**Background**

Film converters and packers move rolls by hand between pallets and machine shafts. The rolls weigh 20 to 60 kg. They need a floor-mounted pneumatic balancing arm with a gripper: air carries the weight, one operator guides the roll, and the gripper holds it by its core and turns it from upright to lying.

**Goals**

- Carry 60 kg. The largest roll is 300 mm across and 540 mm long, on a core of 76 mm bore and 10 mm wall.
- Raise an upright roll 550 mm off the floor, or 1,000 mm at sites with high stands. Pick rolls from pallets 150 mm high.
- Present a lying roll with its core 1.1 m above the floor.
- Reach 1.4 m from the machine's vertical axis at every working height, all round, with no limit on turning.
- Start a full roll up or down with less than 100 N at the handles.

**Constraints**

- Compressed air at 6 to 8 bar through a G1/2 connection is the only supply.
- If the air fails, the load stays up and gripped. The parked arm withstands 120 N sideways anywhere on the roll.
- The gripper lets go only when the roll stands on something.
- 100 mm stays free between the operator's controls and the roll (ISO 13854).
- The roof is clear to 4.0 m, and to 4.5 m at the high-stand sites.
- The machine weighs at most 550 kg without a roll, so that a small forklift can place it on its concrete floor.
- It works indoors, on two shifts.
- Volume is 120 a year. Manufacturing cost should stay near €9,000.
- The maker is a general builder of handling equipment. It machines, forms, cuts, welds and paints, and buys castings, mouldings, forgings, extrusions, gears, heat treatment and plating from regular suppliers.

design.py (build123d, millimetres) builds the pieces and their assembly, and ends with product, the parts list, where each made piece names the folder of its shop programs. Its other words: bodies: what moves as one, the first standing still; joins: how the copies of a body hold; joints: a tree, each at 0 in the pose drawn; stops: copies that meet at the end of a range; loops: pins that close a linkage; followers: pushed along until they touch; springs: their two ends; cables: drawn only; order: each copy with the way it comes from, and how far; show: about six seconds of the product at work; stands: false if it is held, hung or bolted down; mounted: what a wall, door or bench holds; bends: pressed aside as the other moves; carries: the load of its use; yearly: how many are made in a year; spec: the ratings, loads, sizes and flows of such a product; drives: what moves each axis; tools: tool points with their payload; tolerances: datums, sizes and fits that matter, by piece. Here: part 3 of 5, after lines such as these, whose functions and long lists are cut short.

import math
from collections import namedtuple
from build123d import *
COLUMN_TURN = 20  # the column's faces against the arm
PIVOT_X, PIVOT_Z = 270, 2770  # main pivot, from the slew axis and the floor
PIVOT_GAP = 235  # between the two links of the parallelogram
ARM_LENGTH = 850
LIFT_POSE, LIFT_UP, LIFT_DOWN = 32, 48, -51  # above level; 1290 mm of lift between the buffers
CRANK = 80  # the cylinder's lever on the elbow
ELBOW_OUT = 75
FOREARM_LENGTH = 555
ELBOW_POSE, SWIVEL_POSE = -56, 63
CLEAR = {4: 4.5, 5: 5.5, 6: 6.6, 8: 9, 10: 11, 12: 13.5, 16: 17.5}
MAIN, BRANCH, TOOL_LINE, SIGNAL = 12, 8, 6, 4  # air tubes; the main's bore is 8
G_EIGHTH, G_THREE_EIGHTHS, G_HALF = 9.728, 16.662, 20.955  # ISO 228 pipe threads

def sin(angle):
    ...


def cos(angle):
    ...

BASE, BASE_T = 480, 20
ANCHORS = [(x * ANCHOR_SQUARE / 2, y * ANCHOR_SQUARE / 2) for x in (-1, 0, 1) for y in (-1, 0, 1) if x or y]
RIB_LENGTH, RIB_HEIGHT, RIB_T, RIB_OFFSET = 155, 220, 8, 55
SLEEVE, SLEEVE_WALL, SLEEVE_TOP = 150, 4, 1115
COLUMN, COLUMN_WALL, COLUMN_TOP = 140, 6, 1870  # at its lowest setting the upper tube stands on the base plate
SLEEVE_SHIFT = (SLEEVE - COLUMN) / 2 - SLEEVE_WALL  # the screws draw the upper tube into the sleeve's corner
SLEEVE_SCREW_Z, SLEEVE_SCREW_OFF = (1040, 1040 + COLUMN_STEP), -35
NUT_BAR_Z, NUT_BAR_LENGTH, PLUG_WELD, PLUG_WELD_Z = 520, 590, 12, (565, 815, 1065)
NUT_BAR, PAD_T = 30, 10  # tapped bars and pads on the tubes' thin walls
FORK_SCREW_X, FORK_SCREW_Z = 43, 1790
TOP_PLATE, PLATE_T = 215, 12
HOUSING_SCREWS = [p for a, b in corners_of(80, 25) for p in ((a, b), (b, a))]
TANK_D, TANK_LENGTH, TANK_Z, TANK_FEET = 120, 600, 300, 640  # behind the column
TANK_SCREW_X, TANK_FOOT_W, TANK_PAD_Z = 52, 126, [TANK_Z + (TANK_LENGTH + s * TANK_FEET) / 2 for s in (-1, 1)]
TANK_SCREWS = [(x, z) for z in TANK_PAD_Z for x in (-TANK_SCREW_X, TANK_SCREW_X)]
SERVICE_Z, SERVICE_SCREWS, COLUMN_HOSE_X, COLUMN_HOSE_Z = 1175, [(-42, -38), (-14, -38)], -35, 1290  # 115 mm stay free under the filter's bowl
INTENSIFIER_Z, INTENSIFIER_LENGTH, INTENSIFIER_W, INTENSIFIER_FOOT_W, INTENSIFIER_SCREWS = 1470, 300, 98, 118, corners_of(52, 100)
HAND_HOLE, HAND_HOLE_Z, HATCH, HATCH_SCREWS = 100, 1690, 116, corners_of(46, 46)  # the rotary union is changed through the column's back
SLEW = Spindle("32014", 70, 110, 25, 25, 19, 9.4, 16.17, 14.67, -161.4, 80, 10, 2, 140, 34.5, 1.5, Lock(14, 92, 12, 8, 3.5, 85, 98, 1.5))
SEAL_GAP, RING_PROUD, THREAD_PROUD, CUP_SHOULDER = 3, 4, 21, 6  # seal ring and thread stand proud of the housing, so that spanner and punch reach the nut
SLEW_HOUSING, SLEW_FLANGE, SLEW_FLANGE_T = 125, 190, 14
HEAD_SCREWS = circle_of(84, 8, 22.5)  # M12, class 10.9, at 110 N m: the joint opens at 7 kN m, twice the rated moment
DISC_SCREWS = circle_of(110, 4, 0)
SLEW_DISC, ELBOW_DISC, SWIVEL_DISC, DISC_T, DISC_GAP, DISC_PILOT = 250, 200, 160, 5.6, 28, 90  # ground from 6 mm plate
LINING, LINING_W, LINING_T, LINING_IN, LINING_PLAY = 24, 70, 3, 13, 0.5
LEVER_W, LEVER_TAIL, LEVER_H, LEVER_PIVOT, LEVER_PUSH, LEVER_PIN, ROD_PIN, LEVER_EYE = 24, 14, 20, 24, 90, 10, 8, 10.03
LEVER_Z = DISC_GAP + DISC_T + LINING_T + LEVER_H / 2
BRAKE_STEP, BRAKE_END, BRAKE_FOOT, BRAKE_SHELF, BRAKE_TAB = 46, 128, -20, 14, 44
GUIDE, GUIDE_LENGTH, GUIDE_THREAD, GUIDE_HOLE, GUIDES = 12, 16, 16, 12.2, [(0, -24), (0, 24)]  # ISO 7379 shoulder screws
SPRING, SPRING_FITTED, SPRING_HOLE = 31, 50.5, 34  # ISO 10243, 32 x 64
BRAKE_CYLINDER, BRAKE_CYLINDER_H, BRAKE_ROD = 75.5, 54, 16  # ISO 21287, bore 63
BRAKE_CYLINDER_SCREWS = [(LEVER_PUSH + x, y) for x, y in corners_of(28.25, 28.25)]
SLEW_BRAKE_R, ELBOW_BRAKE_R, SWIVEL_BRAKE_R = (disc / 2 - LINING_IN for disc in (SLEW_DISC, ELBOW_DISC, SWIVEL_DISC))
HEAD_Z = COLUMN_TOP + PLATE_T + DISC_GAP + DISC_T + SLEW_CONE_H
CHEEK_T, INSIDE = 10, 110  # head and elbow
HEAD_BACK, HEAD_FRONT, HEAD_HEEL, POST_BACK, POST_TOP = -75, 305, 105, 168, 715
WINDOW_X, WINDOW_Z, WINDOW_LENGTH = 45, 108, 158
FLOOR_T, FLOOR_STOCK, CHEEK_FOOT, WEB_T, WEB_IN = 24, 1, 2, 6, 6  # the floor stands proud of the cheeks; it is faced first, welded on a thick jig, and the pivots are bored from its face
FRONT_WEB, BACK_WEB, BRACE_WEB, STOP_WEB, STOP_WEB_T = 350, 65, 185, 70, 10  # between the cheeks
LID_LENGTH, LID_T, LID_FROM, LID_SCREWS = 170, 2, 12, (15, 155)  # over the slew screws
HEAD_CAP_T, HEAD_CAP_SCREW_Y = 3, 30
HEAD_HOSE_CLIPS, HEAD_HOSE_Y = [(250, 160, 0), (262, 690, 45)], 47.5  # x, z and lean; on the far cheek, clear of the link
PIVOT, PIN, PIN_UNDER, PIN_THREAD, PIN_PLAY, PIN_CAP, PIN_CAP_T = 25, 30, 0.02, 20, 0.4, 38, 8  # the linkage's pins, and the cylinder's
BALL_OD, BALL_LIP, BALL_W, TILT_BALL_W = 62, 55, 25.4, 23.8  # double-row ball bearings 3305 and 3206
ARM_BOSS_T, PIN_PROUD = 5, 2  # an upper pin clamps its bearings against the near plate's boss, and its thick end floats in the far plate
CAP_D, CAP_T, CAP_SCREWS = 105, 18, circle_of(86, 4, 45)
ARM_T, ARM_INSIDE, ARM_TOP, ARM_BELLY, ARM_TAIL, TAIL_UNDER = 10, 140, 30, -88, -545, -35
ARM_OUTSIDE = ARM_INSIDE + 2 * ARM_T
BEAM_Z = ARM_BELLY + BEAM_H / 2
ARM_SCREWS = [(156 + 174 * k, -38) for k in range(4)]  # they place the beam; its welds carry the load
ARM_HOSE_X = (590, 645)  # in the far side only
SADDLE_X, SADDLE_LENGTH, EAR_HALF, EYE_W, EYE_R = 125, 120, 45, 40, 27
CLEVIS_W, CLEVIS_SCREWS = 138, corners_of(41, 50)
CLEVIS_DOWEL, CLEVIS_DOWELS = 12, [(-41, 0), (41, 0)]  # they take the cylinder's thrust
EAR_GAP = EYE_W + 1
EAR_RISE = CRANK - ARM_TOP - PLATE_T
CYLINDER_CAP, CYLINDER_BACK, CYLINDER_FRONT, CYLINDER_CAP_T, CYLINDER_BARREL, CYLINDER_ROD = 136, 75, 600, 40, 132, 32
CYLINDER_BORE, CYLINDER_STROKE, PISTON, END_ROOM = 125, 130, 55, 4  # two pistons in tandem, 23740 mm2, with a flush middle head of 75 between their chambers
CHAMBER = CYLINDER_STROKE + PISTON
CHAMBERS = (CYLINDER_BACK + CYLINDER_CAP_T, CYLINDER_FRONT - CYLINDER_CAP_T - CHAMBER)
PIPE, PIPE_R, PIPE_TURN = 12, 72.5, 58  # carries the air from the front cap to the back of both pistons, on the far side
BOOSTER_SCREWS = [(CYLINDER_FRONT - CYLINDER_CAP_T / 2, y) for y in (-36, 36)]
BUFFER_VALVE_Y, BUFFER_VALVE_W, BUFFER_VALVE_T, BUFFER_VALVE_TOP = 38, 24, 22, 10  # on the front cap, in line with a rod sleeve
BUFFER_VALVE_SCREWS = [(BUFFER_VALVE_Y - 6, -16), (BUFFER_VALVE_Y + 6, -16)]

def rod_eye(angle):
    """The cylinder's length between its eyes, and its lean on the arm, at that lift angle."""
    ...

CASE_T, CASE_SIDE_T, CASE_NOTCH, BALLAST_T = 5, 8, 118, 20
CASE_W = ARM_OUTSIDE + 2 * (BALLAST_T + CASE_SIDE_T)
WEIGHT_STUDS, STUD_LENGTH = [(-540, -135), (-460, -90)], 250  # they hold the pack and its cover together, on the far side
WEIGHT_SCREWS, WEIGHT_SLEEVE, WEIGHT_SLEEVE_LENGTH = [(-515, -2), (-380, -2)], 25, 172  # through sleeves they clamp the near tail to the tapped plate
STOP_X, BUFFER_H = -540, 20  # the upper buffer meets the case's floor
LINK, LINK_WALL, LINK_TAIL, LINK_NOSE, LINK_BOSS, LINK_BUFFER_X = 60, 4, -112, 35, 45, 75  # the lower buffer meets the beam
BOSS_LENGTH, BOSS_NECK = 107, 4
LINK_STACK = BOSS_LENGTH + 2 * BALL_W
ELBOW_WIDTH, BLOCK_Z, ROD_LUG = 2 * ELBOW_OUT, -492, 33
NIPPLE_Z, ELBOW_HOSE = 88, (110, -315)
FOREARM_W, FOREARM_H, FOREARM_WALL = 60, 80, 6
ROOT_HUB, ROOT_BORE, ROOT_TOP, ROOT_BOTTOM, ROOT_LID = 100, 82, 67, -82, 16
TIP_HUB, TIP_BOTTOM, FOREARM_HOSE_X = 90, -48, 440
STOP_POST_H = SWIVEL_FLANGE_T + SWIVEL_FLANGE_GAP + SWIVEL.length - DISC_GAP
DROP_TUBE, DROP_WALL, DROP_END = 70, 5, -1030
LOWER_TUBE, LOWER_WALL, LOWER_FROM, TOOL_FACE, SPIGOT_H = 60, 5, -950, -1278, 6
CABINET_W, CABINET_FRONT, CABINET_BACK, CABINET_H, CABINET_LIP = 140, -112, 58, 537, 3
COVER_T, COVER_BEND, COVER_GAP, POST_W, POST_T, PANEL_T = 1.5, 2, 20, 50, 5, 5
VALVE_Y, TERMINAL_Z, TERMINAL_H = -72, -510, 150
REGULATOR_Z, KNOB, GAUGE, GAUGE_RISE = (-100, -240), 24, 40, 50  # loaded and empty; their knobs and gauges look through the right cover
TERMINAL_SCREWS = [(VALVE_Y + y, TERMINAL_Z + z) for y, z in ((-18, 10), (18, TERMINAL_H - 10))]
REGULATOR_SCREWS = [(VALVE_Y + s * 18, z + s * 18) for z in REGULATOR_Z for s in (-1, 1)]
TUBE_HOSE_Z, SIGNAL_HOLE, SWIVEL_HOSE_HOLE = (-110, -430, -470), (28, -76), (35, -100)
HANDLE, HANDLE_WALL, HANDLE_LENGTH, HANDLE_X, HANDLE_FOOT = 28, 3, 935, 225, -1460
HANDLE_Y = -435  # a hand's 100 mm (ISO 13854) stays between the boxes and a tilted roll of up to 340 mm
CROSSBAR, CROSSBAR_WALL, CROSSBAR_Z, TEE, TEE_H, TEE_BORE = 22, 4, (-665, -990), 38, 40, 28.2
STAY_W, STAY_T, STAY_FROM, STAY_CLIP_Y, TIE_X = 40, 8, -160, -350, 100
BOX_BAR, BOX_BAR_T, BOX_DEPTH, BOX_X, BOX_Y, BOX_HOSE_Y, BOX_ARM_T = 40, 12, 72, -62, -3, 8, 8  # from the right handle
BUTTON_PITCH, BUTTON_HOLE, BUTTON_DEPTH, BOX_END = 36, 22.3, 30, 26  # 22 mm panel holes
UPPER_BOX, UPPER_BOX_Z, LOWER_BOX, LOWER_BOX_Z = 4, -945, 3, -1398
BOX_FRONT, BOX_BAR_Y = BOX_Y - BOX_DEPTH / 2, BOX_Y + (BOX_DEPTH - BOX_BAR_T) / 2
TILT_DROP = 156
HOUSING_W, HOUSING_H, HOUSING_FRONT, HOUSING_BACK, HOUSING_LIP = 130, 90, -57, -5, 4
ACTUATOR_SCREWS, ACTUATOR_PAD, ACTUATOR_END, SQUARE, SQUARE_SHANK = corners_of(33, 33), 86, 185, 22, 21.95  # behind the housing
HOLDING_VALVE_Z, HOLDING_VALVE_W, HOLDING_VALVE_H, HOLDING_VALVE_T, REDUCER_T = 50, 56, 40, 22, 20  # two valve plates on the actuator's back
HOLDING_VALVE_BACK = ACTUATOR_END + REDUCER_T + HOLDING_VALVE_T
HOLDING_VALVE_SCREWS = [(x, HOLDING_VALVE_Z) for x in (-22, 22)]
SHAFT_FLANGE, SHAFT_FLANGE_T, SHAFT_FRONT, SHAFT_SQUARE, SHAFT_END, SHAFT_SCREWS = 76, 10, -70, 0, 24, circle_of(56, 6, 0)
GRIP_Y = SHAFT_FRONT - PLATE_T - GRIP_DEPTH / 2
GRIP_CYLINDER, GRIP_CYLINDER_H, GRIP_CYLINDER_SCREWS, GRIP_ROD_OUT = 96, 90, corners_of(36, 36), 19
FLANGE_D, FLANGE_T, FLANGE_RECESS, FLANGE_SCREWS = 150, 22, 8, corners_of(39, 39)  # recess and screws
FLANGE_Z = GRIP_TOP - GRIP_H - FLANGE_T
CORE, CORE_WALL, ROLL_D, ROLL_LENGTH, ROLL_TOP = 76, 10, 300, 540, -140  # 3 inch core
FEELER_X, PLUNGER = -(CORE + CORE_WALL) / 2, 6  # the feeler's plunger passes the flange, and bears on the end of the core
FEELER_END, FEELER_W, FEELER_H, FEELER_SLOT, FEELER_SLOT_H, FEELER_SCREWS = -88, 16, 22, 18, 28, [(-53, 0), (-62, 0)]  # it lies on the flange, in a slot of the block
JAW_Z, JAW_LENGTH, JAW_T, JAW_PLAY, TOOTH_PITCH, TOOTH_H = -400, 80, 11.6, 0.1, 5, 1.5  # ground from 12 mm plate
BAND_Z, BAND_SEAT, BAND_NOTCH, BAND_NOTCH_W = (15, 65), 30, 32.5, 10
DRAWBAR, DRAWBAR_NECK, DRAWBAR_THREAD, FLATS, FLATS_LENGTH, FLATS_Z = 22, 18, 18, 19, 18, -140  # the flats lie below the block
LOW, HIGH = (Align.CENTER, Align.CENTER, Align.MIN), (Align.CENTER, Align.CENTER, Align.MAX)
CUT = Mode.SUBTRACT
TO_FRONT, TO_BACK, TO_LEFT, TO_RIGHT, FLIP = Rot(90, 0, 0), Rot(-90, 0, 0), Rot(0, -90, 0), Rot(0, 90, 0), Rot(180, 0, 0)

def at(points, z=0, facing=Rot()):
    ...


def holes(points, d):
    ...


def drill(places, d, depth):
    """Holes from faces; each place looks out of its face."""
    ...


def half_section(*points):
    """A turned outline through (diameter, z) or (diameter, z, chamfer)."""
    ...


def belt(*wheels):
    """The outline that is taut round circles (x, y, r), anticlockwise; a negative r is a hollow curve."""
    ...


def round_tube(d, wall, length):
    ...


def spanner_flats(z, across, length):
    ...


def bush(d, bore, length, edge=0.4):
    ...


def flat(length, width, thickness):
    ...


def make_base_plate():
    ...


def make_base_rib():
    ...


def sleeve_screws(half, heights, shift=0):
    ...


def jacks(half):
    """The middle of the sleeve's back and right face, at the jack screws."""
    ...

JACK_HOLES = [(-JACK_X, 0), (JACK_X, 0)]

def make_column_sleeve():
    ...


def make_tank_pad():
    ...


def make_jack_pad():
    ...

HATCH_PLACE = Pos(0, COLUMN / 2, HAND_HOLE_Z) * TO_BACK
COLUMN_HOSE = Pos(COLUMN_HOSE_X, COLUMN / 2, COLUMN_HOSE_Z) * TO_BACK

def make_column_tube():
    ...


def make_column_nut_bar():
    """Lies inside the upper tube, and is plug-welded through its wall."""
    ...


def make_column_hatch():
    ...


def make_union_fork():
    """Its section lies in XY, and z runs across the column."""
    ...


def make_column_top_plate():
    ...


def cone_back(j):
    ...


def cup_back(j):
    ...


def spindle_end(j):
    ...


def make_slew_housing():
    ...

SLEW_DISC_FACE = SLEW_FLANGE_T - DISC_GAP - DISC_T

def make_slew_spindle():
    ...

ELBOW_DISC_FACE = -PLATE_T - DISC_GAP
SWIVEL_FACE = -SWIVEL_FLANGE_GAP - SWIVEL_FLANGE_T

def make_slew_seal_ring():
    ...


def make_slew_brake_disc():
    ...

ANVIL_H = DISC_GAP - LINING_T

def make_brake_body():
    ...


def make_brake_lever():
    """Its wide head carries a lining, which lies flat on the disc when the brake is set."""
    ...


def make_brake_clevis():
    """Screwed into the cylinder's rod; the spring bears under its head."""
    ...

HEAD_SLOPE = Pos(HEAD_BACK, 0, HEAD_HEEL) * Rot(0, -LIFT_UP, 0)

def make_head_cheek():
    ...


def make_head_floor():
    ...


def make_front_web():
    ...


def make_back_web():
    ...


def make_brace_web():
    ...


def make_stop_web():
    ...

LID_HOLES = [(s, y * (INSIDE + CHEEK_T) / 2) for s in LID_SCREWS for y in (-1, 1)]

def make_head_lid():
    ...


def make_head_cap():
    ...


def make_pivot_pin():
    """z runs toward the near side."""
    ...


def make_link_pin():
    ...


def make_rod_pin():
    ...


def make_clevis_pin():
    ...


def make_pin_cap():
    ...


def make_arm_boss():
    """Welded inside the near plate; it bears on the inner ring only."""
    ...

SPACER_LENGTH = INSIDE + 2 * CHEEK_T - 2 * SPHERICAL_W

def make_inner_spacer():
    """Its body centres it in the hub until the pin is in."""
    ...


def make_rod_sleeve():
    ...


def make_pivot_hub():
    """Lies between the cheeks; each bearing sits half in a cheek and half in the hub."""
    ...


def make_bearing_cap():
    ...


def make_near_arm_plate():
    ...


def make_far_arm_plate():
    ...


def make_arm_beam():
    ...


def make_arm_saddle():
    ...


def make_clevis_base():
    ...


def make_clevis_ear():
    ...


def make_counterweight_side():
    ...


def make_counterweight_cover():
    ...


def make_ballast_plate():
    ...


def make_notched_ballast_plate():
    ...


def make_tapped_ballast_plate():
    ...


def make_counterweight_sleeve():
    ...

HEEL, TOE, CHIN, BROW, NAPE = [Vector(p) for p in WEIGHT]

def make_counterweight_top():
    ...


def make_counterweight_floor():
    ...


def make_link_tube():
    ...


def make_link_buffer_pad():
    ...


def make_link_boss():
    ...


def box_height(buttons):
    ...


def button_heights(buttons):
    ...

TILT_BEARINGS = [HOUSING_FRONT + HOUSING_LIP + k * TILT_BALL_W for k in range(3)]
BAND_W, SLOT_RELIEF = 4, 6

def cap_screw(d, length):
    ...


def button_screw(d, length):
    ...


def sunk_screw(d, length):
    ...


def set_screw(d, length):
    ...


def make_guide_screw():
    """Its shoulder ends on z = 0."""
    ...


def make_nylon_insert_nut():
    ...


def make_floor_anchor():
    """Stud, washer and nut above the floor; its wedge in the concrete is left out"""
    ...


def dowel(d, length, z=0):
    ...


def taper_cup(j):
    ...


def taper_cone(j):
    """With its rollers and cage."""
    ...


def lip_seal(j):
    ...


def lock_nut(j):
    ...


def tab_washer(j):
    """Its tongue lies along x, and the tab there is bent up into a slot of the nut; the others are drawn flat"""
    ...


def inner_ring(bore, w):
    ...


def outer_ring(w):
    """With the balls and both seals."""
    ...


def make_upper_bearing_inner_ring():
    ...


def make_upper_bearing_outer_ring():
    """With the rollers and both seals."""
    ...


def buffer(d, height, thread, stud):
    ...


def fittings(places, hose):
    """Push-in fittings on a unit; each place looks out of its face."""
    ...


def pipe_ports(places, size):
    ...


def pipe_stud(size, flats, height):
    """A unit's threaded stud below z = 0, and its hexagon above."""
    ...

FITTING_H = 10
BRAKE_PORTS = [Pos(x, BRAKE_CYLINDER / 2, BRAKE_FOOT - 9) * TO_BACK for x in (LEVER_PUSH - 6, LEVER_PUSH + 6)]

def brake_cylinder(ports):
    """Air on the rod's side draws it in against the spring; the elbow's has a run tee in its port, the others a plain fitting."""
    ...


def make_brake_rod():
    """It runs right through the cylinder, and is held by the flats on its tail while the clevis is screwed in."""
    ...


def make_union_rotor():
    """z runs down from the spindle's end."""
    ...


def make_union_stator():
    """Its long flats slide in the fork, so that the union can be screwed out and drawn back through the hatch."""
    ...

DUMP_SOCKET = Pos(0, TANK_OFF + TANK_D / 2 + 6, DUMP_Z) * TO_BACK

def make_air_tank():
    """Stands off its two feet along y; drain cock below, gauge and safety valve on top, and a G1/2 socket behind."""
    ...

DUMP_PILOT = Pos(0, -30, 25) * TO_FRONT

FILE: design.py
def make_dump_valve():
    """Its spring opens the tank to the silencer, along y; the supply's own pressure holds it shut."""
    with BuildPart() as valve:
        pipe_stud(G_HALF, 27, 8)
        with Locations((0, -5, 8)):
            Box(34, 50, 34, align=LOW)
        with Locations(Pos(0, 20, 25) * TO_BACK):
            Cylinder(12, 36, align=LOW)
        fittings([DUMP_PILOT], SIGNAL)
    return valve.part


SERVICE_INLET, SERVICE_PORT = Pos(-55, 40, 0) * TO_LEFT, Pos(57, 65, 0) * TO_BACK
SERVICE_TAP = Pos(-10, 65, -12) * TO_BACK  # between the shut-off and the filter


def make_service_unit():
    """Venting shut-off, filter-regulator and check valve in a row; the G1/2 inlet is at -x, and the drain under the bowl."""
    with BuildPart() as unit:
        Box(104, 3, 96, align=(Align.CENTER, Align.MIN, Align.CENTER))
        Box(40, 20, 24, align=(Align.CENTER, Align.MIN, Align.CENTER))
        with Locations((-55, 40, 0)):
            Box(123, 50, 44, align=(Align.MIN, Align.CENTER, Align.CENTER))
        with Locations((22, 40, 0)):
            Cylinder(21, 125, align=HIGH)
            Cylinder(17, 75, align=LOW)
        fillet(unit.edges().group_by(Axis.Z)[0], 14)
        with Locations((22, 40, 0)):
            Cylinder(5, 137, align=HIGH)
        with Locations((-32, 40, 0)):
            Cylinder(15, 48, align=LOW)
        with Locations(Pos(22, 65, 0) * TO_BACK):
            Cylinder(20, 20, align=LOW)
        drill([SERVICE_INLET], G_HALF, 14)
        drill([SERVICE_INLET], 9, 112)
        drill([Pos(x, 3, z) * TO_BACK for x, z in SERVICE_SCREWS], CLEAR[6], 3)
        fittings([SERVICE_TAP], SIGNAL)
        fittings([SERVICE_PORT], MAIN)
        drill([SERVICE_PORT * Pos(0, 0, FITTING_H)], 10, FITTING_H + 31)
    return unit.part


INTENSIFIER_FOOT = 4
INTENSIFIER_PORTS = [Pos(34, INTENSIFIER_FOOT + INTENSIFIER_W, z) * TO_BACK for z in (-25, 25)]  # in, out


def make_intensifier():
    """Two piston barrels on a valve block, with its setting knob and two gauges; it stands off its foot along y."""
    middle = INTENSIFIER_FOOT + INTENSIFIER_W / 2
    with BuildPart() as unit:
        Box(INTENSIFIER_FOOT_W, INTENSIFIER_FOOT, INTENSIFIER_LENGTH, align=(Align.CENTER, Align.MIN, Align.CENTER))
        with Locations((0, middle, 0)):
            Cylinder(43, INTENSIFIER_LENGTH)
            Box(INTENSIFIER_W, INTENSIFIER_W, 70)
            with Locations(*[(0, 0, s * (INTENSIFIER_LENGTH / 2 - 8)) for s in (-1, 1)]):
                Box(INTENSIFIER_W, INTENSIFIER_W, 16)
        with Locations(Pos(0, middle + INTENSIFIER_W / 2, 0) * TO_BACK):
            Cylinder(14, 16, align=LOW)
            with Locations((-32, 0), (32, 0)):
                Cylinder(14, 10, align=LOW)
        drill([Pos(x, INTENSIFIER_FOOT, z) * TO_BACK for x, z in INTENSIFIER_SCREWS], CLEAR[6], INTENSIFIER_FOOT)
        fittings(INTENSIFIER_PORTS, MAIN)
    return unit.part


def eye():
    with Locations(TO_FRONT):
        Cylinder(EYE_R, EYE_W)
        Cylinder(PIN / 2 + 0.02, EYE_W, mode=CUT)


def make_cylinder_caps():
    """Both end caps, the tie rods, the transfer pipe and the rear eye; x runs along the rod."""
    with BuildPart() as caps:
        for x in (CYLINDER_BACK, CYLINDER_FRONT - CYLINDER_CAP_T):
            with BuildSketch(Plane.YZ.offset(x)):
                RectangleRounded(CYLINDER_CAP, CYLINDER_CAP, 13)
            extrude(amount=CYLINDER_CAP_T)
        with BuildSketch(Plane.YZ.offset(CYLINDER_BACK)):
            with GridLocations(110, 110, 2, 2):
                Circle(6)
            with PolarLocations(PIPE_R, 1, PIPE_TURN):
                Circle(PIPE / 2)
        extrude(amount=CYLINDER_FRONT - CYLINDER_BACK)
        with Locations(Pos(CHAMBERS[1] - 20, 0, 0) * Rot(PIPE_TURN - 90, 0, 0) * Pos(0, 0, CYLINDER_BARREL / 2)):  # its branch into the middle head
            Cylinder(PIPE / 2 + 3, PIPE + 2, align=LOW)
        with Locations(Pos(CYLINDER_FRONT - CYLINDER_CAP_T / 2, CYLINDER_CAP / 2, 0) * TO_BACK):  # the front chamber's breather
            Cylinder(9, 8, align=LOW)
        with Locations((PIN / 2, 0, 0)):
            Box(CYLINDER_BACK - PIN / 2, EYE_W, 40, align=(Align.MIN, Align.CENTER, Align.CENTER))
        eye()
        drill([Pos(CYLINDER_FRONT, 0, 0) * TO_RIGHT], CYLINDER_ROD + 0.2, CYLINDER_CAP_T)
        drill(at(BOOSTER_SCREWS, CYLINDER_CAP / 2), 6, 14)
        drill([Pos(CYLINDER_FRONT, y, z) * TO_RIGHT for y, z in BUFFER_VALVE_SCREWS], 4, 10)
    return caps.part


def make_cylinder_barrel():
    """Both tubes and the middle head, which has the rear chamber's breather."""
    with BuildPart() as barrel:
        with BuildSketch(Plane.YZ.offset(CHAMBERS[0])):
            Circle(CYLINDER_BARREL / 2)
            Circle(CYLINDER_ROD / 2 + 0.1, mode=CUT)
        extrude(amount=CHAMBERS[1] + CHAMBER - CHAMBERS[0])
        drill([Pos(x, 0, 0) * TO_LEFT for x in CHAMBERS], CYLINDER_BORE, CHAMBER)
        with Locations(Pos(CHAMBERS[0] + CHAMBER + 20, CYLINDER_BARREL / 2, 0) * TO_BACK):
            Cylinder(9, 16)
    return barrel.part


def make_cylinder_rod():
    """With both pistons; x = 0 at its eye."""
    pistons = [x + END_ROOM - rod_eye(LIFT_DOWN)[0] for x in CHAMBERS]
    with BuildPart() as rod:
        with Locations(TO_LEFT):
            Cylinder(CYLINDER_ROD / 2, -pistons[0], align=LOW)
        with Locations(*[Pos(x, 0, 0) * TO_RIGHT for x in pistons]):
            Cylinder(CYLINDER_BORE / 2 - 0.1, PISTON, align=LOW)
        eye()
    return rod.part


BOOSTER_BACK = CYLINDER_FRONT - 135
BOOSTER_PORTS = [Pos(BOOSTER_BACK + x, 28, CYLINDER_CAP / 2 + 9) * TO_BACK for x in (12, 34, 52, 70, 86)]  # main in, main on, pilot, pilot on, run
# Four valves are screwed into its gauge ports on the far side: the supply monitor into the inlet's, the others behind the blocking valve
SUPPLY_MONITOR, PILOT_MONITOR, SET_DOWN_VALVE, LOAD_SENSOR = GAUGE_PORTS = [Pos(BOOSTER_BACK + 13 + 26 * k, 28, CYLINDER_CAP / 2 + 32) * TO_BACK for k in range(4)]
BOOSTER_EXHAUST = Pos(BOOSTER_BACK, 0, CYLINDER_CAP / 2 + 16) * TO_LEFT
PORT_VALVE, PORT_VALVE_H = 22, 36
REAR_SOCKET, FRONT_SOCKET, TOP_SOCKET = at([(-7.5, 0), (7.5, 0), (0, -7.5)], PORT_VALVE_H - FITTING_H)


def make_booster():
    top = CYLINDER_CAP / 2
    with BuildPart() as valve:
        with Locations((CYLINDER_FRONT, 0, top)):
            Box(CYLINDER_CAP_T, 90, 8, align=(Align.MAX, Align.CENTER, Align.MIN))
            Box(CYLINDER_FRONT - BOOSTER_BACK, 56, 44, align=(Align.MAX, Align.CENTER, Align.MIN))
            with Locations((-30, 0, 0), (-100, 0, 0)):
                Cylinder(26, 62, align=LOW)
        chamfer(valve.edges().group_by(Axis.Z)[-1], 6)
        drill(at(BOOSTER_SCREWS, top + 8), CLEAR[6], 8)
        fittings(BOOSTER_PORTS[:1], MAIN)
        fittings(BOOSTER_PORTS[1:2], BRANCH)
        fittings(BOOSTER_PORTS[2:], SIGNAL)
        pipe_ports(GAUGE_PORTS, G_EIGHTH)
        pipe_ports([BOOSTER_EXHAUST], G_THREE_EIGHTHS)
    return valve.part


def port_valve(sockets, nose):
    """A screw-in valve; its push-in sockets lie in its end, round the setting screw or the silencer."""
    with BuildPart() as valve:
        pipe_stud(G_EIGHTH, 17, 6)
        revolve(half_section((0, 6), (PORT_VALVE, 6, 1), (PORT_VALVE, PORT_VALVE_H, 0.5), (7, PORT_VALVE_H), (7, PORT_VALVE_H + nose, 0.5), (0, PORT_VALVE_H + nose)), Axis.Z)
        drill([place * Pos(0, 0, FITTING_H) for place in sockets], SIGNAL, FITTING_H - 2)
    return valve.part


def make_descent_throttle():
    with BuildPart() as silencer:
        pipe_stud(G_THREE_EIGHTHS, 22, 6)
        revolve(half_section((0, 6), (19, 6), (15, 22, 1.5), (0, 22)), Axis.Z)
    return silencer.part


BUFFER_VALVE_PORTS = [Pos(CYLINDER_FRONT + BUFFER_VALVE_T / 2, y, BUFFER_VALVE_TOP) for y, _ in BUFFER_VALVE_SCREWS]  # out, in


def make_buffer_valve():
    """A rod sleeve presses its plunger near the lower buffer. It is drawn pressed right in; free, it reaches 10 further, and it shuts after 2"""
    face = CYLINDER_FRONT + BUFFER_VALVE_T
    with BuildPart() as valve:
        with Locations((CYLINDER_FRONT, BUFFER_VALVE_Y, BUFFER_VALVE_TOP)):
            Box(BUFFER_VALVE_T, BUFFER_VALVE_W, 34, align=(Align.MIN, Align.CENTER, Align.MAX))
        with Locations(Pos(face, BUFFER_VALVE_Y, 0) * TO_RIGHT):
            Cylinder(PLUNGER / 2, rod_eye(LIFT_DOWN)[0] - PIN_CAP / 2 - 3 - face, align=LOW)
        drill([Pos(face, y, z) * TO_RIGHT for y, z in BUFFER_VALVE_SCREWS], CLEAR[4], BUFFER_VALVE_T)
        fittings(BUFFER_VALVE_PORTS, SIGNAL)
    return valve.part


TERMINAL_TOP = TERMINAL_Z + TERMINAL_H
TERMINAL_SUPPLY = Pos(46, VALVE_Y + 20, TERMINAL_TOP)
TERMINAL_RETURNS = [Pos(x, VALVE_Y + y, TERMINAL_TOP) for x, y in ((32, 20), (32, 9), (48, 6), (21, 9), (21, 20))]  # pilot, run, lower, landed, slew and elbow brakes
TERMINAL_REGULATORS = [Pos(x, VALVE_Y + y, TERMINAL_TOP) for x, y in ((48, -22), (48, -11), (24, -17), (24, -6))]
TERMINAL_SWIVEL = Pos(36, VALVE_Y - 22, TERMINAL_TOP)
TERMINAL_TOOLS = [Pos(47, VALVE_Y + 28, z + dz) * TO_BACK for z in TUBE_HOSE_Z[1:] for dz in (6, -6)]
TERMINAL_FEELERS = [Pos(47, VALVE_Y + 28, TUBE_HOSE_Z[2] + dz) * TO_BACK for dz in (-18, 18)]  # to the feeler, and back
UPPER_CORES, LOWER_CORES = [(-1, 1), (0, 1), (1, 1), (-1, 0), (0, 0)], [(1, 0), (1, -1), (0, -1), (-1, -1)]  # places in the bundle: a box's supply, then its buttons from the top
TERMINAL_SIGNALS = {(u, v): Pos(SIGNAL_HOLE[0] + 10 * u, SIGNAL_HOLE[1] + 10 * v, TERMINAL_Z) * FLIP for u, v in UPPER_CORES + LOWER_CORES}


def make_valve_terminal():
    """Stop, release, slip, tilt and lock valves on one manifold, with two detented memory valves: the selector and the grip's."""
    with BuildPart() as terminal:
        with Locations((PANEL_T / 2, VALVE_Y, TERMINAL_Z)):
            Box(52, 56, TERMINAL_H, align=(Align.MIN, Align.CENTER, Align.MIN))
            with Locations(*[(52, -4, 24 + 17 * k) for k in range(7)]):
                Box(11, 46, 16, align=(Align.MIN, Align.CENTER, Align.CENTER))
        drill([Pos(PANEL_T / 2 + 52, y, z) * TO_RIGHT for y, z in TERMINAL_SCREWS], CLEAR[5], 52)
        drill([Pos(PANEL_T / 2 + 52, y, z) * TO_RIGHT for y, z in TERMINAL_SCREWS], 10, 7)
        fittings([TERMINAL_SUPPLY], BRANCH)
        fittings(TERMINAL_TOOLS, TOOL_LINE)
        fittings([*TERMINAL_RETURNS, *TERMINAL_REGULATORS, TERMINAL_SWIVEL, *TERMINAL_FEELERS, *TERMINAL_SIGNALS.values()], SIGNAL)
    return terminal.part


REGULATOR_PORTS = [Pos(24, y, -23) * FLIP for y in (-6, 6)]


def make_regulator():
    """Its knob and its gauge look along x."""
    with BuildPart() as regulator:
        Box(45, 46, 46, align=(Align.MIN, Align.CENTER, Align.CENTER))
        with Locations(Pos(45, 0, 0) * TO_RIGHT):
            Cone(19, KNOB / 2 + 1, 16, align=LOW)
            Cylinder(KNOB / 2, 38, align=LOW)
        with Locations((24, 0, 0)):
            Cylinder(5, GAUGE_RISE + 6, align=LOW)
        with Locations(Pos(24, 0, GAUGE_RISE) * TO_RIGHT):
            Cylinder(4, 24, align=LOW)
            with Locations((0, 0, 24)):
                Cylinder(GAUGE / 2, 17, align=LOW)
        drill([Pos(45, y - VALVE_Y, z - REGULATOR_Z[0]) * TO_RIGHT for y, z in REGULATOR_SCREWS[:2]], CLEAR[5], 45)
        fittings(REGULATOR_PORTS, SIGNAL)
    return regulator.part


BUTTON_OUT, BUTTON_IN, BUTTON_ON = (Pos(x, y, FITTING_H - BUTTON_DEPTH) * FLIP for x, y in ((6, 0), (-4, 4.5), (-4, -4.5)))


def make_button():
    """Three push-in sockets in its back: the signal, the supply, and the supply on to the next."""
    with BuildPart() as button:
        revolve(half_section((0, -BUTTON_DEPTH), (21, -BUTTON_DEPTH, 1), (21, -10), (22, -10), (22, 0), (29, 0), (29, 6, 1.5), (22, 6), (22, 10, 1), (0, 10)), Axis.Z)
        drill([port * Pos(0, 0, FITTING_H) for port in (BUTTON_OUT, BUTTON_IN, BUTTON_ON)], SIGNAL, FITTING_H - 2)
    return button.part


ACTUATOR_SHAFT = 36

HOLDING_VALVE_PORTS = [Pos(x, HOLDING_VALVE_BACK - HOLDING_VALVE_T / 2, HOLDING_VALVE_Z + HOLDING_VALVE_H / 2) for x in (-8, 8)]


def make_tilt_actuator():
    """A quarter-turn vane in two flanged half shells."""
    shell = [(0, 0, 38), (42, 40, 29), (0, 54, 50), (-42, 40, 29)]
    with BuildPart() as body:
        with BuildSketch(Plane.XZ.offset(-HOUSING_BACK)):
            RectangleRounded(ACTUATOR_PAD, ACTUATOR_PAD, 8)
        extrude(amount=-18)
        with BuildSketch(Plane.XZ.offset(-HOUSING_BACK - 18)):
            add(belt(*shell))
        extrude(amount=HOUSING_BACK + 18 - ACTUATOR_END)
        fillet(body.faces().sort_by(Axis.Y)[-1].edges(), 10)
        with BuildSketch(Plane.XZ.offset(-70)):
            add(belt(*[(x, z, r + 5) for x, z, r in shell]))
        extrude(amount=-16)
        with Locations(*[Pos(78 * sin(a), HOUSING_BACK + 18, 78 * cos(a) - 0.22 * abs(a)) * TO_FRONT for a in (-40, 0, 40)]):
            Cylinder(7, 4, align=LOW)  # end stop screws and their bosses
        pad = Pos(0, HOUSING_BACK, 0) * TO_FRONT
        drill([pad], 50, 4.9)
        drill([pad], ACTUATOR_SHAFT + 0.2, ACTUATOR_END - 5)
        drill([pad * Pos(x, z) for x, z in ACTUATOR_SCREWS], 8, 16)
        drill([Pos(x, ACTUATOR_END, z) * TO_BACK for x, z in HOLDING_VALVE_SCREWS], 5, 11)
    return body.part


def valve_plate(back, thickness, screws, d):
    """One plate of the stack on the actuator's two ports, with its setting screws below."""
    with Locations((0, back - thickness / 2, HOLDING_VALVE_Z)):
        Box(HOLDING_VALVE_W, thickness, HOLDING_VALVE_H)
        with Locations(*[(x, 0, -HOLDING_VALVE_H / 2) for x in screws]):
            Cylinder(d / 2, 1.6 * d, align=HIGH)
    drill([Pos(x, back, z) * TO_BACK for x, z in HOLDING_VALVE_SCREWS], CLEAR[5], thickness)


def make_tilt_reducing_valve():
    """It gives the raising side 6 bar and the lowering side 1.2; air that leaves passes it by check valves."""
    with BuildPart() as valve:
        valve_plate(ACTUATOR_END + REDUCER_T, REDUCER_T, (-14, 14), 16)
    return valve.part


def make_tilt_holding_valve():
    """Each side is shut in until the other's line is fed, and has a throttle for each way."""
    with BuildPart() as valve:
        valve_plate(HOLDING_VALVE_BACK, HOLDING_VALVE_T, (-21, -7, 7, 21), 9)
        fittings(HOLDING_VALVE_PORTS, TOOL_LINE)
    return valve.part


def make_tilt_vane_shaft():
    with BuildPart() as shaft:
        with BuildSketch(Plane.XZ.offset(-SHAFT_SQUARE - 0.5)):
            Circle(ACTUATOR_SHAFT / 2)
        extrude(amount=SHAFT_SQUARE + 10.6 - ACTUATOR_END)
        with BuildSketch(Plane.XZ.offset(-SHAFT_SQUARE - 0.5)):
            Rectangle(SQUARE, SQUARE)
        extrude(amount=SHAFT_SQUARE - SHAFT_END - 2, mode=CUT)
    return shaft.part


GRIP_PORTS = [Pos(x, 14, GRIP_CYLINDER_H) for x in (14, 26)]


def make_grip_cylinder():
    """Bore 80; both lines end on its pilot check valve, and nothing else opens into its chambers."""
    with BuildPart() as body:
        for z, height in ((0, 16), (GRIP_CYLINDER_H - 14, 14)):
            with BuildSketch(Plane.XY.offset(z)):
                RectangleRounded(GRIP_CYLINDER, GRIP_CYLINDER, 12)
                holes(GRIP_CYLINDER_SCREWS, CLEAR[8])
            extrude(amount=height)
        Cylinder(44, GRIP_CYLINDER_H, align=LOW)
        drill(at(GRIP_CYLINDER_SCREWS, GRIP_CYLINDER_H), 14, 5)
        drill([FLIP], 20.2, GRIP_CYLINDER_H - 14)
        fittings(GRIP_PORTS, TOOL_LINE)
    return body.part


def make_grip_rod():
    with BuildPart() as rod:
        with Locations((0, 0, -GRIP_ROD_OUT)):
            Cylinder(10, GRIP_CYLINDER_H - 6, align=LOW)
        drill([Pos(0, 0, -GRIP_ROD_OUT) * FLIP], 12, DRAWBAR_THREAD + 4)
        spanner_flats(-GRIP_ROD_OUT, 17, 14)
    return rod.part


FEELER_FOOT = FLANGE_Z + FLANGE_T
FEELER_PORTS = [Pos(FEELER_END + x, 0, FEELER_FOOT + FEELER_H) for x in (6, 17)]


def make_roll_feeler():
    """Its plunger stands pressed in by the core; free, it reaches 10 below the flange, and it switches after 2"""
    with BuildPart() as valve:
        with BuildSketch(Plane.XY.offset(FEELER_FOOT)):
            with Locations((FEELER_X, 0)):
                Circle(FEELER_W / 2)
                Rectangle(FEELER_X - FEELER_END, FEELER_W, align=(Align.MAX, Align.CENTER))
            holes(FEELER_SCREWS, CLEAR[4])
        extrude(amount=FEELER_H)
        with Locations((FEELER_X, 0, FEELER_FOOT)):
            Cylinder(PLUNGER / 2, FEELER_FOOT - ROLL_TOP, align=HIGH)
        fittings(FEELER_PORTS, SIGNAL)
    return valve.part


def make_jaw_ring():
    """Stretched over the three jaws."""
    def loop(grow):
        lobes = [Rot(0, 0, turn) * Pos(BAND_NOTCH - 1, y) for turn in (0, 120, 240) for y in (1 - JAW_T / 2 - 1, JAW_T / 2)]
        wheels = [(place.position.X, place.position.Y, 1 + grow) for place in lobes]
        return belt(*[w for k in range(3) for w in (*wheels[2 * k:2 * k + 2], (0, 0, BAND_SEAT + grow))])
    with BuildPart() as ring:
        with BuildSketch():
            add(loop(2.5))
            add(loop(0), mode=CUT)
        extrude(amount=BAND_W / 2, both=True)
    return ring.part


def make_roll():
    return bush(ROLL_D, CORE, ROLL_LENGTH, 2)


# ================================================================ Places
def sides(x, z, half, frame=Pos()):
    """Two places that look out to the near and the far side."""
    return [frame * Pos(x, -half, z) * TO_FRONT, frame * Pos(x, half, z) * TO_BACK]


COLUMN_AT = Rot(0, 0, COLUMN_TURN)
HEAD_AT = Pos(0, 0, HEAD_Z)
SLEW_AT = Pos(0, 0, COLUMN_TOP + PLATE_T + SLEW_FLANGE_T) * FLIP
UNION_AT = COLUMN_AT * SLEW_AT * Pos(0, 0, spindle_end(SLEW))
TANK_AT = COLUMN_AT * Pos(SLEEVE_SHIFT, SLEEVE / 2 + SLEEVE_SHIFT + PAD_T, TANK_Z)
SERVICE_AT = COLUMN_AT * Pos(0, COLUMN / 2, SERVICE_Z)
INTENSIFIER_AT = COLUMN_AT * Pos(0, COLUMN / 2, INTENSIFIER_Z)
JACKS = [COLUMN_AT * Pos(SLEEVE_SHIFT, SLEEVE_SHIFT, 0) * jack for jack in jacks(SLEEVE / 2)]
MAIN_PIVOT = Pos(PIVOT_X, 0, PIVOT_Z)
ARM_AT = MAIN_PIVOT * Rot(0, -LIFT_POSE, 0)
LINK_AT = Pos(0, 0, -PIVOT_GAP) * ARM_AT
STOP_AT = MAIN_PIVOT * Rot(0, -LIFT_UP, 0) * Pos(STOP_X, 0, HEEL.Y - BUFFER_H)
CLEVIS_AT = ARM_AT * Pos(SADDLE_X, 0, CRANK)
CYLINDER_AT = CLEVIS_AT * Rot(0, -rod_eye(LIFT_POSE)[1], 0)
ELBOW_AT = MAIN_PIVOT * Pos(ARM_LENGTH * cos(LIFT_POSE), 0, ARM_LENGTH * sin(LIFT_POSE))
BLOCK_AT = ELBOW_AT * Pos(ELBOW_OUT, 0, BLOCK_Z)
ELBOW_SPINDLE_AT = BLOCK_AT * Rot(0, 0, ELBOW_POSE)
FOREARM_AT = ELBOW_SPINDLE_AT * Pos(0, 0, ELBOW_DISC_FACE - DISC_T - ROOT_TOP)
TIP_AT = FOREARM_AT * Pos(FOREARM_LENGTH, 0, TIP_BOTTOM)
SWIVEL_AT = TIP_AT * Rot(0, 0, SWIVEL_POSE)
DROP_AT = SWIVEL_AT * Pos(0, 0, SWIVEL_FACE)
CABINET_AT = DROP_AT * Pos(0, 0, -PLATE_T - CABINET_H)
TILT_AT = DROP_AT * Pos(0, 0, TOOL_FACE - TILT_DROP)
GRIP_AT = TILT_AT * Pos(0, GRIP_Y, 0)
SLEW_BRAKE_AT = COLUMN_AT * Pos(SLEW_BRAKE_R, 0, COLUMN_TOP + PLATE_T)
ELBOW_BRAKE_AT = BLOCK_AT * Rot(0, 0, 90) * Pos(ELBOW_BRAKE_R, 0, -PLATE_T) * FLIP
SWIVEL_BRAKE_AT = DROP_AT * Rot(0, 0, -90) * Pos(SWIVEL_BRAKE_R, 0, STOP_POST_H)
BRAKES = [SLEW_BRAKE_AT, ELBOW_BRAKE_AT, SWIVEL_BRAKE_AT]
BRAKE_RODS = [brake * Pos(LEVER_PUSH, 0, 0) for brake in BRAKES]
UPPER_PIVOTS = [MAIN_PIVOT, ELBOW_AT]
LOWER_PIVOTS = [place * Pos(0, 0, -PIVOT_GAP) for place in UPPER_PIVOTS]
ROD_PIVOT = ELBOW_AT * Pos(0, 0, CRANK)
PINS = [*[(p * Pos(0, PIN_PROUD / 2, 0), ARM_OUTSIDE + PIN_PROUD) for p in UPPER_PIVOTS], *[(p, LINK_STACK) for p in LOWER_PIVOTS], (ROD_PIVOT, INSIDE + 2 * CHEEK_T), (CLEVIS_AT, EAR_GAP + 2 * PLATE_T)]
SPHERICAL_PLACES = [s for p in UPPER_PIVOTS for s in sides(0, 0, SPACER_LENGTH / 2, p)]
BALL_PLACES = [s for p in LOWER_PIVOTS for s in sides(0, 0, BOSS_LENGTH / 2, p)]
TILT_BALL_PLACES = [TILT_AT * Pos(0, y, 0) * TO_BACK for y in TILT_BEARINGS[:2]]
CAP_PLACES = [s for p in LOWER_PIVOTS for s in sides(0, 0, INSIDE / 2 + CHEEK_T, p)]
BOXES = [(DROP_AT * Pos(HANDLE_X, HANDLE_Y, z), buttons) for z, buttons in ((UPPER_BOX_Z, UPPER_BOX), (LOWER_BOX_Z, LOWER_BOX))]
BOX_ARMS = [box * Pos(0, 0, z) for box, buttons in BOXES for z in (-BOX_ARM_T, box_height(buttons))]
BUTTONS = [box * Pos(BOX_X, BOX_FRONT, z) * TO_FRONT for box, buttons in BOXES for z in button_heights(buttons)]
LOCK_BUTTON, STOP_BUTTONS = 0, (1, UPPER_BOX)
TEES = [DROP_AT * Pos(0, HANDLE_Y, z) * Rot(0, 0, turn) * Pos(HANDLE_X, 0, 0) for z in CROSSBAR_Z for turn in (180, 0)]
JAWS = [GRIP_AT * Rot(0, 0, turn) for turn in (0, 120, 240)]
BEAM_GROMMETS = [ARM_AT * Pos(x, ARM_OUTSIDE / 2, BEAM_Z) * TO_BACK for x in ARM_HOSE_X]  # through the far plate and the beam's wall
GROMMETS = [COLUMN_AT * COLUMN_HOSE, ELBOW_AT * sides(*ELBOW_HOSE, INSIDE / 2 + CHEEK_T)[1],
            FOREARM_AT * Pos(FOREARM_HOSE_X, 0, FOREARM_H / 2), *[DROP_AT * Pos(DROP_TUBE / 2, 0, z) * TO_RIGHT for z in TUBE_HOSE_Z], CABINET_AT * Pos(*SIGNAL_HOLE, -PLATE_T) * FLIP]
CLIPS = [*[HEAD_AT * Pos(x, INSIDE / 2, z) * Rot(0, lean, 0) * TO_FRONT for x, z, lean in HEAD_HOSE_CLIPS], DROP_AT * Pos(0, STAY_CLIP_Y, CROSSBAR_Z[0] + STAY_T / 2)]
SMALL_GROMMETS = [DROP_AT * Pos(*SWIVEL_HOSE_HOLE, 0), *[arm * Pos(BOX_X, BOX_HOSE_Y, BOX_ARM_T) for arm in BOX_ARMS[1::2]]]
BALLAST_AT = [ARM_AT * Pos(0, CASE_SIDE_T - CASE_W / 2 + k * BALLAST_T, 0) * TO_FRONT for k in range(1, 11)]  # from the near side
REGULATORS = [DROP_AT * Pos(PANEL_T / 2, VALVE_Y, z) for z in REGULATOR_Z]
SIDEWAYS = Plane.YZ.location


def both_ends(frame, j, z):
    """Two places that look outward, z inside each end of a spindle's housing."""
    return [frame * Pos(0, 0, z) * FLIP, frame * Pos(0, 0, j.length - z)]


def copies_at(shape, places):
    return [place * shape for place in places]


if __name__ == "__main__":
    side, inner = INSIDE / 2 + CHEEK_T, COLUMN_WALL - COLUMN / 2
    assembly = Compound(children=[
        COLUMN_AT * make_base_plate(),  # Base plate-1
        *copies_at(make_floor_anchor(), [COLUMN_AT * place for place in at(ANCHORS)]),  # Floor anchor
        *copies_at(make_base_rib(), [COLUMN_AT * Pos(SLEEVE_SHIFT, SLEEVE_SHIFT, BASE_T) * Rot(0, 0, turn) * Pos(SLEEVE / 2, y + RIB_T / 2, 0) * TO_FRONT for turn in (0, 90, 180, 270) for y in (-RIB_OFFSET, RIB_OFFSET)]),  # Base rib
        COLUMN_AT * Pos(SLEEVE_SHIFT, SLEEVE_SHIFT, 0) * make_column_sleeve(),  # Column sleeve-1
        COLUMN_AT * make_column_tube(),  # Column tube-1
        *copies_at(make_column_nut_bar(), [COLUMN_AT * Pos(0, 0, NUT_BAR_Z) * side for side in (Pos(SLEEVE_SCREW_OFF, inner, 0) * Rot(0, 0, -90) * TO_LEFT, Pos(inner, SLEEVE_SCREW_OFF, 0) * Rot(0, 0, 180) * TO_LEFT)]),  # Column nut bar
        *copies_at(make_jack_pad(), JACKS),  # Jack pad
        *copies_at(set_screw(10, 16), [jack * place for jack in JACKS for place in at(JACK_HOLES, PAD_T)]),  # Jack screw
        COLUMN_AT * HATCH_PLACE * make_column_hatch(),  # Column hatch-1
        *copies_at(button_screw(6, 8), [COLUMN_AT * HATCH_PLACE * place for place in at(HATCH_SCREWS, LID_T)]),  # Hatch screw
        *copies_at(cap_screw(10, 20), [COLUMN_AT * place for place in sleeve_screws(COLUMN / 2 + SLEEVE_WALL, SLEEVE_SCREW_Z)]),  # Sleeve screw
        COLUMN_AT * SIDEWAYS * make_union_fork(),  # Union fork-1
        *copies_at(button_screw(6, 12), [COLUMN_AT * Pos(x, -COLUMN / 2, FORK_SCREW_Z) * TO_FRONT for x in (-FORK_SCREW_X, FORK_SCREW_X)]),  # Fork screw
        COLUMN_AT * Pos(0, 0, COLUMN_TOP) * make_column_top_plate(),  # Column top plate-1
        *copies_at(make_tank_pad(), [TANK_AT * Pos(0, -PAD_T, z - TANK_Z) * TO_BACK for z in TANK_PAD_Z]),  # Tank pad
        TANK_AT * make_air_tank(),  # Air tank-1
        *copies_at(cap_screw(8, 12), [TANK_AT * Pos(x, 4, z - TANK_Z) * TO_BACK for x, z in TANK_SCREWS]),  # Tank screw
        TANK_AT * DUMP_SOCKET * make_dump_valve(),  # Dump valve-1
        SERVICE_AT * make_service_unit(),  # Air service unit-1
        *copies_at(cap_screw(6, 10), [SERVICE_AT * Pos(x, 3, z) * TO_BACK for x, z in SERVICE_SCREWS]),  # Service unit screw
        INTENSIFIER_AT * make_intensifier(),  # Pressure intensifier-1
        *copies_at(cap_screw(6, 10), [INTENSIFIER_AT * Pos(x, INTENSIFIER_FOOT, z) * TO_BACK for x, z in INTENSIFIER_SCREWS]),  # Intensifier screw
        COLUMN_AT * SLEW_AT * make_slew_housing(),  # Slew housing-1
        *copies_at(cap_screw(8, 25), [COLUMN_AT * SLEW_AT * place for place in at(HOUSING_SCREWS, 0, FLIP)]),  # Slew housing screw
        *copies_at(taper_cup(SLEW), both_ends(SLEW_AT, SLEW, cup_back(SLEW))),  # Slew bearing cup
        *copies_at(taper_cone(SLEW), both_ends(SLEW_AT, SLEW, cup_back(SLEW))),  # Slew bearing cone
        *copies_at(lip_seal(SLEW), [place * FLIP for place in both_ends(SLEW_AT, SLEW, 0)]),  # Slew seal
        SLEW_AT * make_slew_spindle(),  # Slew spindle-1
        SLEW_AT * Pos(0, 0, SLEW.length - cone_back(SLEW)) * make_slew_seal_ring(),  # Slew seal ring-1
        SLEW_AT * Pos(0, 0, SLEW.length + RING_PROUD) * tab_washer(SLEW),  # Slew tab washer-1
        SLEW_AT * Pos(0, 0, SLEW.length + RING_PROUD + SLEW.lock.thickness) * lock_nut(SLEW),  # Slew lock nut-1
        UNION_AT * make_union_rotor(),  # Rotary union rotor-1
        UNION_AT * make_union_stator(),  # Rotary union stator-1
        Pos(0, 0, COLUMN_TOP + PLATE_T + DISC_GAP) * make_slew_brake_disc(),  # Slew brake disc-1
        *copies_at(cap_screw(8, 20), [SLEW_AT * place for place in at(DISC_SCREWS, SLEW_DISC_FACE + DISC_T)]),  # Disc screw
        *copies_at(make_brake_body(), BRAKES),  # Brake body
        *copies_at(make_guide_screw(), [brake * place for brake in BRAKES for place in at(GUIDES, LINING_PLAY, FLIP)]),  # Brake guide screw
        *copies_at(flat(LINING, LINING_W, LINING_T), [brake * Pos(-LINING / 2, 0, z) for brake in BRAKES for z in (ANVIL_H, DISC_GAP + DISC_T)]),  # Brake lining
        *copies_at(make_brake_lever(), [brake * Pos(0, 0, LEVER_Z - LEVER_H / 2) for brake in BRAKES]),  # Brake lever
        *copies_at(dowel(LEVER_PIN, 70), [brake * Pos(LEVER_PIVOT, 35, LEVER_Z) * TO_FRONT for brake in BRAKES]),  # Lever pin
        SLEW_BRAKE_AT * brake_cylinder(BRAKE_PORTS[:1]),  # Slew brake cylinder-1
        ELBOW_BRAKE_AT * brake_cylinder(BRAKE_PORTS),  # Elbow brake cylinder-1
        SWIVEL_BRAKE_AT * brake_cylinder(BRAKE_PORTS[:1]),  # Swivel brake cylinder-1
        *copies_at(make_brake_rod(), BRAKE_RODS),  # Brake cylinder rod
        *copies_at(round_tube(SPRING, 7, SPRING_FITTED), [rod * Pos(0, 0, BRAKE_FOOT) for rod in BRAKE_RODS]),  # Brake spring
        *copies_at(make_brake_clevis(), BRAKE_RODS),  # Brake clevis
        *copies_at(dowel(ROD_PIN, 30), [rod * Pos(0, 15, LEVER_Z) * TO_FRONT for rod in BRAKE_RODS]),  # Brake rod pin
        *copies_at(cap_screw(6, 65), [brake * place for brake in BRAKES for place in at(BRAKE_CYLINDER_SCREWS, BRAKE_FOOT - BRAKE_CYLINDER_H, FLIP)]),  # Brake cylinder screw
        HEAD_AT * make_head_floor(),  # Head floor-1
        *copies_at(cap_screw(12, 45), [HEAD_AT * place for place in at(HEAD_SCREWS, FLOOR_T)]),  # Head screw
        *copies_at(make_head_cheek(), [HEAD_AT * Pos(0, y, 0) * TO_FRONT for y in (-INSIDE / 2, side)]),  # Head cheek
        HEAD_AT * Pos(HEAD_FRONT - WEB_IN, 0, WINDOW_Z) * TO_LEFT * make_front_web(),  # Front web-1
        HEAD_AT * Pos(HEAD_BACK + WEB_IN + WEB_T, 0, FLOOR_T) * TO_LEFT * make_back_web(),  # Back web-1
        *copies_at(make_brace_web(), [HEAD_AT * Pos(WINDOW_X, 0, WINDOW_Z) * Rot(0, -LIFT_UP, 0) * Pos(36, 0, WEB_IN), HEAD_AT * Pos(WINDOW_X + WINDOW_LENGTH + WEB_IN + WEB_T, 0, WINDOW_Z) * TO_LEFT]),  # Brace web
        STOP_AT * Pos(0, 0, -STOP_WEB_T) * make_stop_web(),  # Stop web-1
        *copies_at(buffer(40, BUFFER_H, 8, 10), [STOP_AT, LINK_AT * Pos(LINK_BUFFER_X, 0, LINK / 2 + PAD_T)]),  # Lift buffer
        HEAD_AT * HEAD_SLOPE * Pos(LID_FROM, 0, 0) * make_head_lid(),  # Head lid-1
        *copies_at(button_screw(4, 10), [HEAD_AT * HEAD_SLOPE * Pos(LID_FROM, 0, 0) * place for place in at(LID_HOLES, LID_T)]),  # Lid screw
        HEAD_AT * Pos(HEAD_FRONT, 0, 0) * SIDEWAYS * make_head_cap(),  # Head cap-1
        *copies_at(button_screw(6, 12), [HEAD_AT * Pos(HEAD_FRONT + HEAD_CAP_T, y, FLOOR_T / 2) * TO_RIGHT for y in (-HEAD_CAP_SCREW_Y, HEAD_CAP_SCREW_Y)]),  # Head cap screw
        *copies_at(make_pivot_hub(), [p * TO_FRONT for p in UPPER_PIVOTS]),  # Pivot hub
        *copies_at(make_inner_spacer(), [p * TO_FRONT * Pos(0, 0, -SPACER_LENGTH / 2) for p in UPPER_PIVOTS]),  # Inner spacer
        *copies_at(make_upper_bearing_outer_ring(), SPHERICAL_PLACES),  # Upper bearing outer ring
        *copies_at(make_upper_bearing_inner_ring(), SPHERICAL_PLACES),  # Upper bearing inner ring
        *copies_at(outer_ring(BALL_W), BALL_PLACES),  # Pivot bearing outer ring
        *copies_at(inner_ring(PIVOT, BALL_W), BALL_PLACES),  # Pivot bearing inner ring
        *copies_at(make_arm_boss(), [sides(0, 0, side, p)[0] for p in UPPER_PIVOTS]),  # Arm boss
        *copies_at(make_bearing_cap(), CAP_PLACES),  # Bearing cap
        *copies_at(button_screw(6, 25), [cap * place for cap in CAP_PLACES for place in at(CAP_SCREWS, CAP_T)]),  # Bearing cap screw
        *copies_at(make_pivot_pin(), [p * TO_FRONT for p in UPPER_PIVOTS]),  # Pivot pin
        *copies_at(make_link_pin(), [p * TO_FRONT for p in LOWER_PIVOTS]),  # Link pin
        ROD_PIVOT * TO_FRONT * make_rod_pin(),  # Rod pin-1
        CLEVIS_AT * TO_FRONT * make_clevis_pin(),  # Clevis pin-1
        *copies_at(make_pin_cap(), [s for p, stack in PINS for s in sides(0, 0, stack / 2, p)]),  # Pin cap
        *copies_at(sunk_screw(10, 25), [s for p, stack in PINS for s in sides(0, 0, stack / 2 + PIN_CAP_T, p)]),  # Pin cap screw
        *copies_at(make_rod_sleeve(), sides(0, 0, EAR_GAP / 2, ROD_PIVOT)),  # Rod sleeve
        ARM_AT * Pos(0, -ARM_INSIDE / 2, 0) * TO_FRONT * make_near_arm_plate(),  # Near arm plate-1
        ARM_AT * Pos(0, ARM_OUTSIDE / 2, 0) * TO_FRONT * make_far_arm_plate(),  # Far arm plate-1
        ARM_AT * Pos(0, 0, BEAM_Z) * make_arm_beam(),  # Arm beam-1
        *copies_at(button_screw(6, 16), [s for x, z in ARM_SCREWS for s in sides(x, z, ARM_OUTSIDE / 2, ARM_AT)]),  # Arm plate screw
        ARM_AT * Pos(SADDLE_X, 0, ARM_TOP - PLATE_T) * make_arm_saddle(),  # Arm saddle-1
        ARM_AT * Pos(SADDLE_X, 0, ARM_TOP) * make_clevis_base(),  # Clevis base-1
        *copies_at(make_clevis_ear(), [CLEVIS_AT * Pos(0, y, 0) * TO_FRONT for y in (-EAR_GAP / 2, EAR_GAP / 2 + PLATE_T)]),  # Clevis ear
        *copies_at(cap_screw(12, 25), [CLEVIS_AT * place for place in at(CLEVIS_SCREWS, -EAR_RISE)]),  # Clevis screw
        *copies_at(dowel(CLEVIS_DOWEL, 24), [CLEVIS_AT * place for place in at(CLEVIS_DOWELS, -EAR_RISE - 2 * PLATE_T)]),  # Clevis dowel
        CYLINDER_AT * make_cylinder_caps(),  # Lift cylinder caps-1
        CYLINDER_AT * make_cylinder_barrel(),  # Lift cylinder barrel-1
        CYLINDER_AT * Pos(rod_eye(LIFT_POSE)[0], 0, 0) * make_cylinder_rod(),  # Lift cylinder rod-1
        CYLINDER_AT * make_booster(),  # Booster valve-1
        *copies_at(cap_screw(6, 20), [CYLINDER_AT * place for place in at(BOOSTER_SCREWS, CYLINDER_CAP / 2 + 8)]),  # Booster screw
        CYLINDER_AT * BOOSTER_EXHAUST * make_descent_throttle(),  # Descent throttle-1
        CYLINDER_AT * SUPPLY_MONITOR * port_valve([REAR_SOCKET, TOP_SOCKET], 5),  # Supply monitor valve-1
        CYLINDER_AT * PILOT_MONITOR * port_valve([REAR_SOCKET, FRONT_SOCKET, TOP_SOCKET], 5),  # Pilot monitor valve-1
        CYLINDER_AT * SET_DOWN_VALVE * port_valve([FRONT_SOCKET, TOP_SOCKET], 9),  # Set-down valve-1
        CYLINDER_AT * LOAD_SENSOR * port_valve([FRONT_SOCKET, TOP_SOCKET], 5),  # Load-sensing valve-1
        CYLINDER_AT * make_buffer_valve(),  # Buffer valve-1
        *copies_at(cap_screw(4, 30), [CYLINDER_AT * Pos(CYLINDER_FRONT + BUFFER_VALVE_T, y, z) * TO_RIGHT for y, z in BUFFER_VALVE_SCREWS]),  # Buffer valve screw
        *copies_at(make_ballast_plate(), BALLAST_AT[2:8]),  # Ballast plate
        *copies_at(make_notched_ballast_plate(), [BALLAST_AT[k] for k in (1, 8, 9)]),  # Notched ballast plate
        BALLAST_AT[0] * make_tapped_ballast_plate(),  # Tapped ballast plate-1

        ARM_AT * Pos(0, CASE_SIDE_T - CASE_W / 2, 0) * TO_FRONT * make_counterweight_side(),  # Counterweight side-1
        ARM_AT * TO_FRONT * make_counterweight_top(),  # Counterweight top-1
        ARM_AT * TO_FRONT * make_counterweight_floor(),  # Counterweight floor-1
        ARM_AT * Pos(0, CASE_W / 2, 0) * TO_FRONT * make_counterweight_cover(),  # Counterweight cover-1
        *copies_at(dowel(16, STUD_LENGTH, -STUD_LENGTH), [ARM_AT * Pos(x, CASE_SIDE_T - CASE_W / 2 + STUD_LENGTH, z) * TO_BACK for x, z in WEIGHT_STUDS]),  # Counterweight stud
        *copies_at(round_tube(30, 6.5, 3), [ARM_AT * Pos(x, CASE_W / 2, z) * TO_BACK for x, z in WEIGHT_STUDS]),  # Counterweight washer
        *copies_at(make_nylon_insert_nut(), [ARM_AT * Pos(x, CASE_W / 2 + 3, z) * TO_BACK for x, z in WEIGHT_STUDS]),  # Counterweight nut
        *copies_at(make_counterweight_sleeve(), [ARM_AT * Pos(x, -ARM_INSIDE / 2, z) * TO_BACK for x, z in WEIGHT_SCREWS]),  # Counterweight sleeve
        *copies_at(cap_screw(16, 200), [ARM_AT * Pos(x, WEIGHT_SLEEVE_LENGTH - ARM_INSIDE / 2, z) * TO_BACK for x, z in WEIGHT_SCREWS]),  # Counterweight screw
        LINK_AT * make_link_tube(),  # Link tube-1
        LINK_AT * Pos(LINK_BUFFER_X, 0, LINK / 2) * make_link_buffer_pad(),  # Link buffer pad-1
        *copies_at(make_link_boss(), [p * TO_FRONT * Pos(0, 0, -BOSS_LENGTH / 2) for p in LOWER_PIVOTS]),  # Link boss
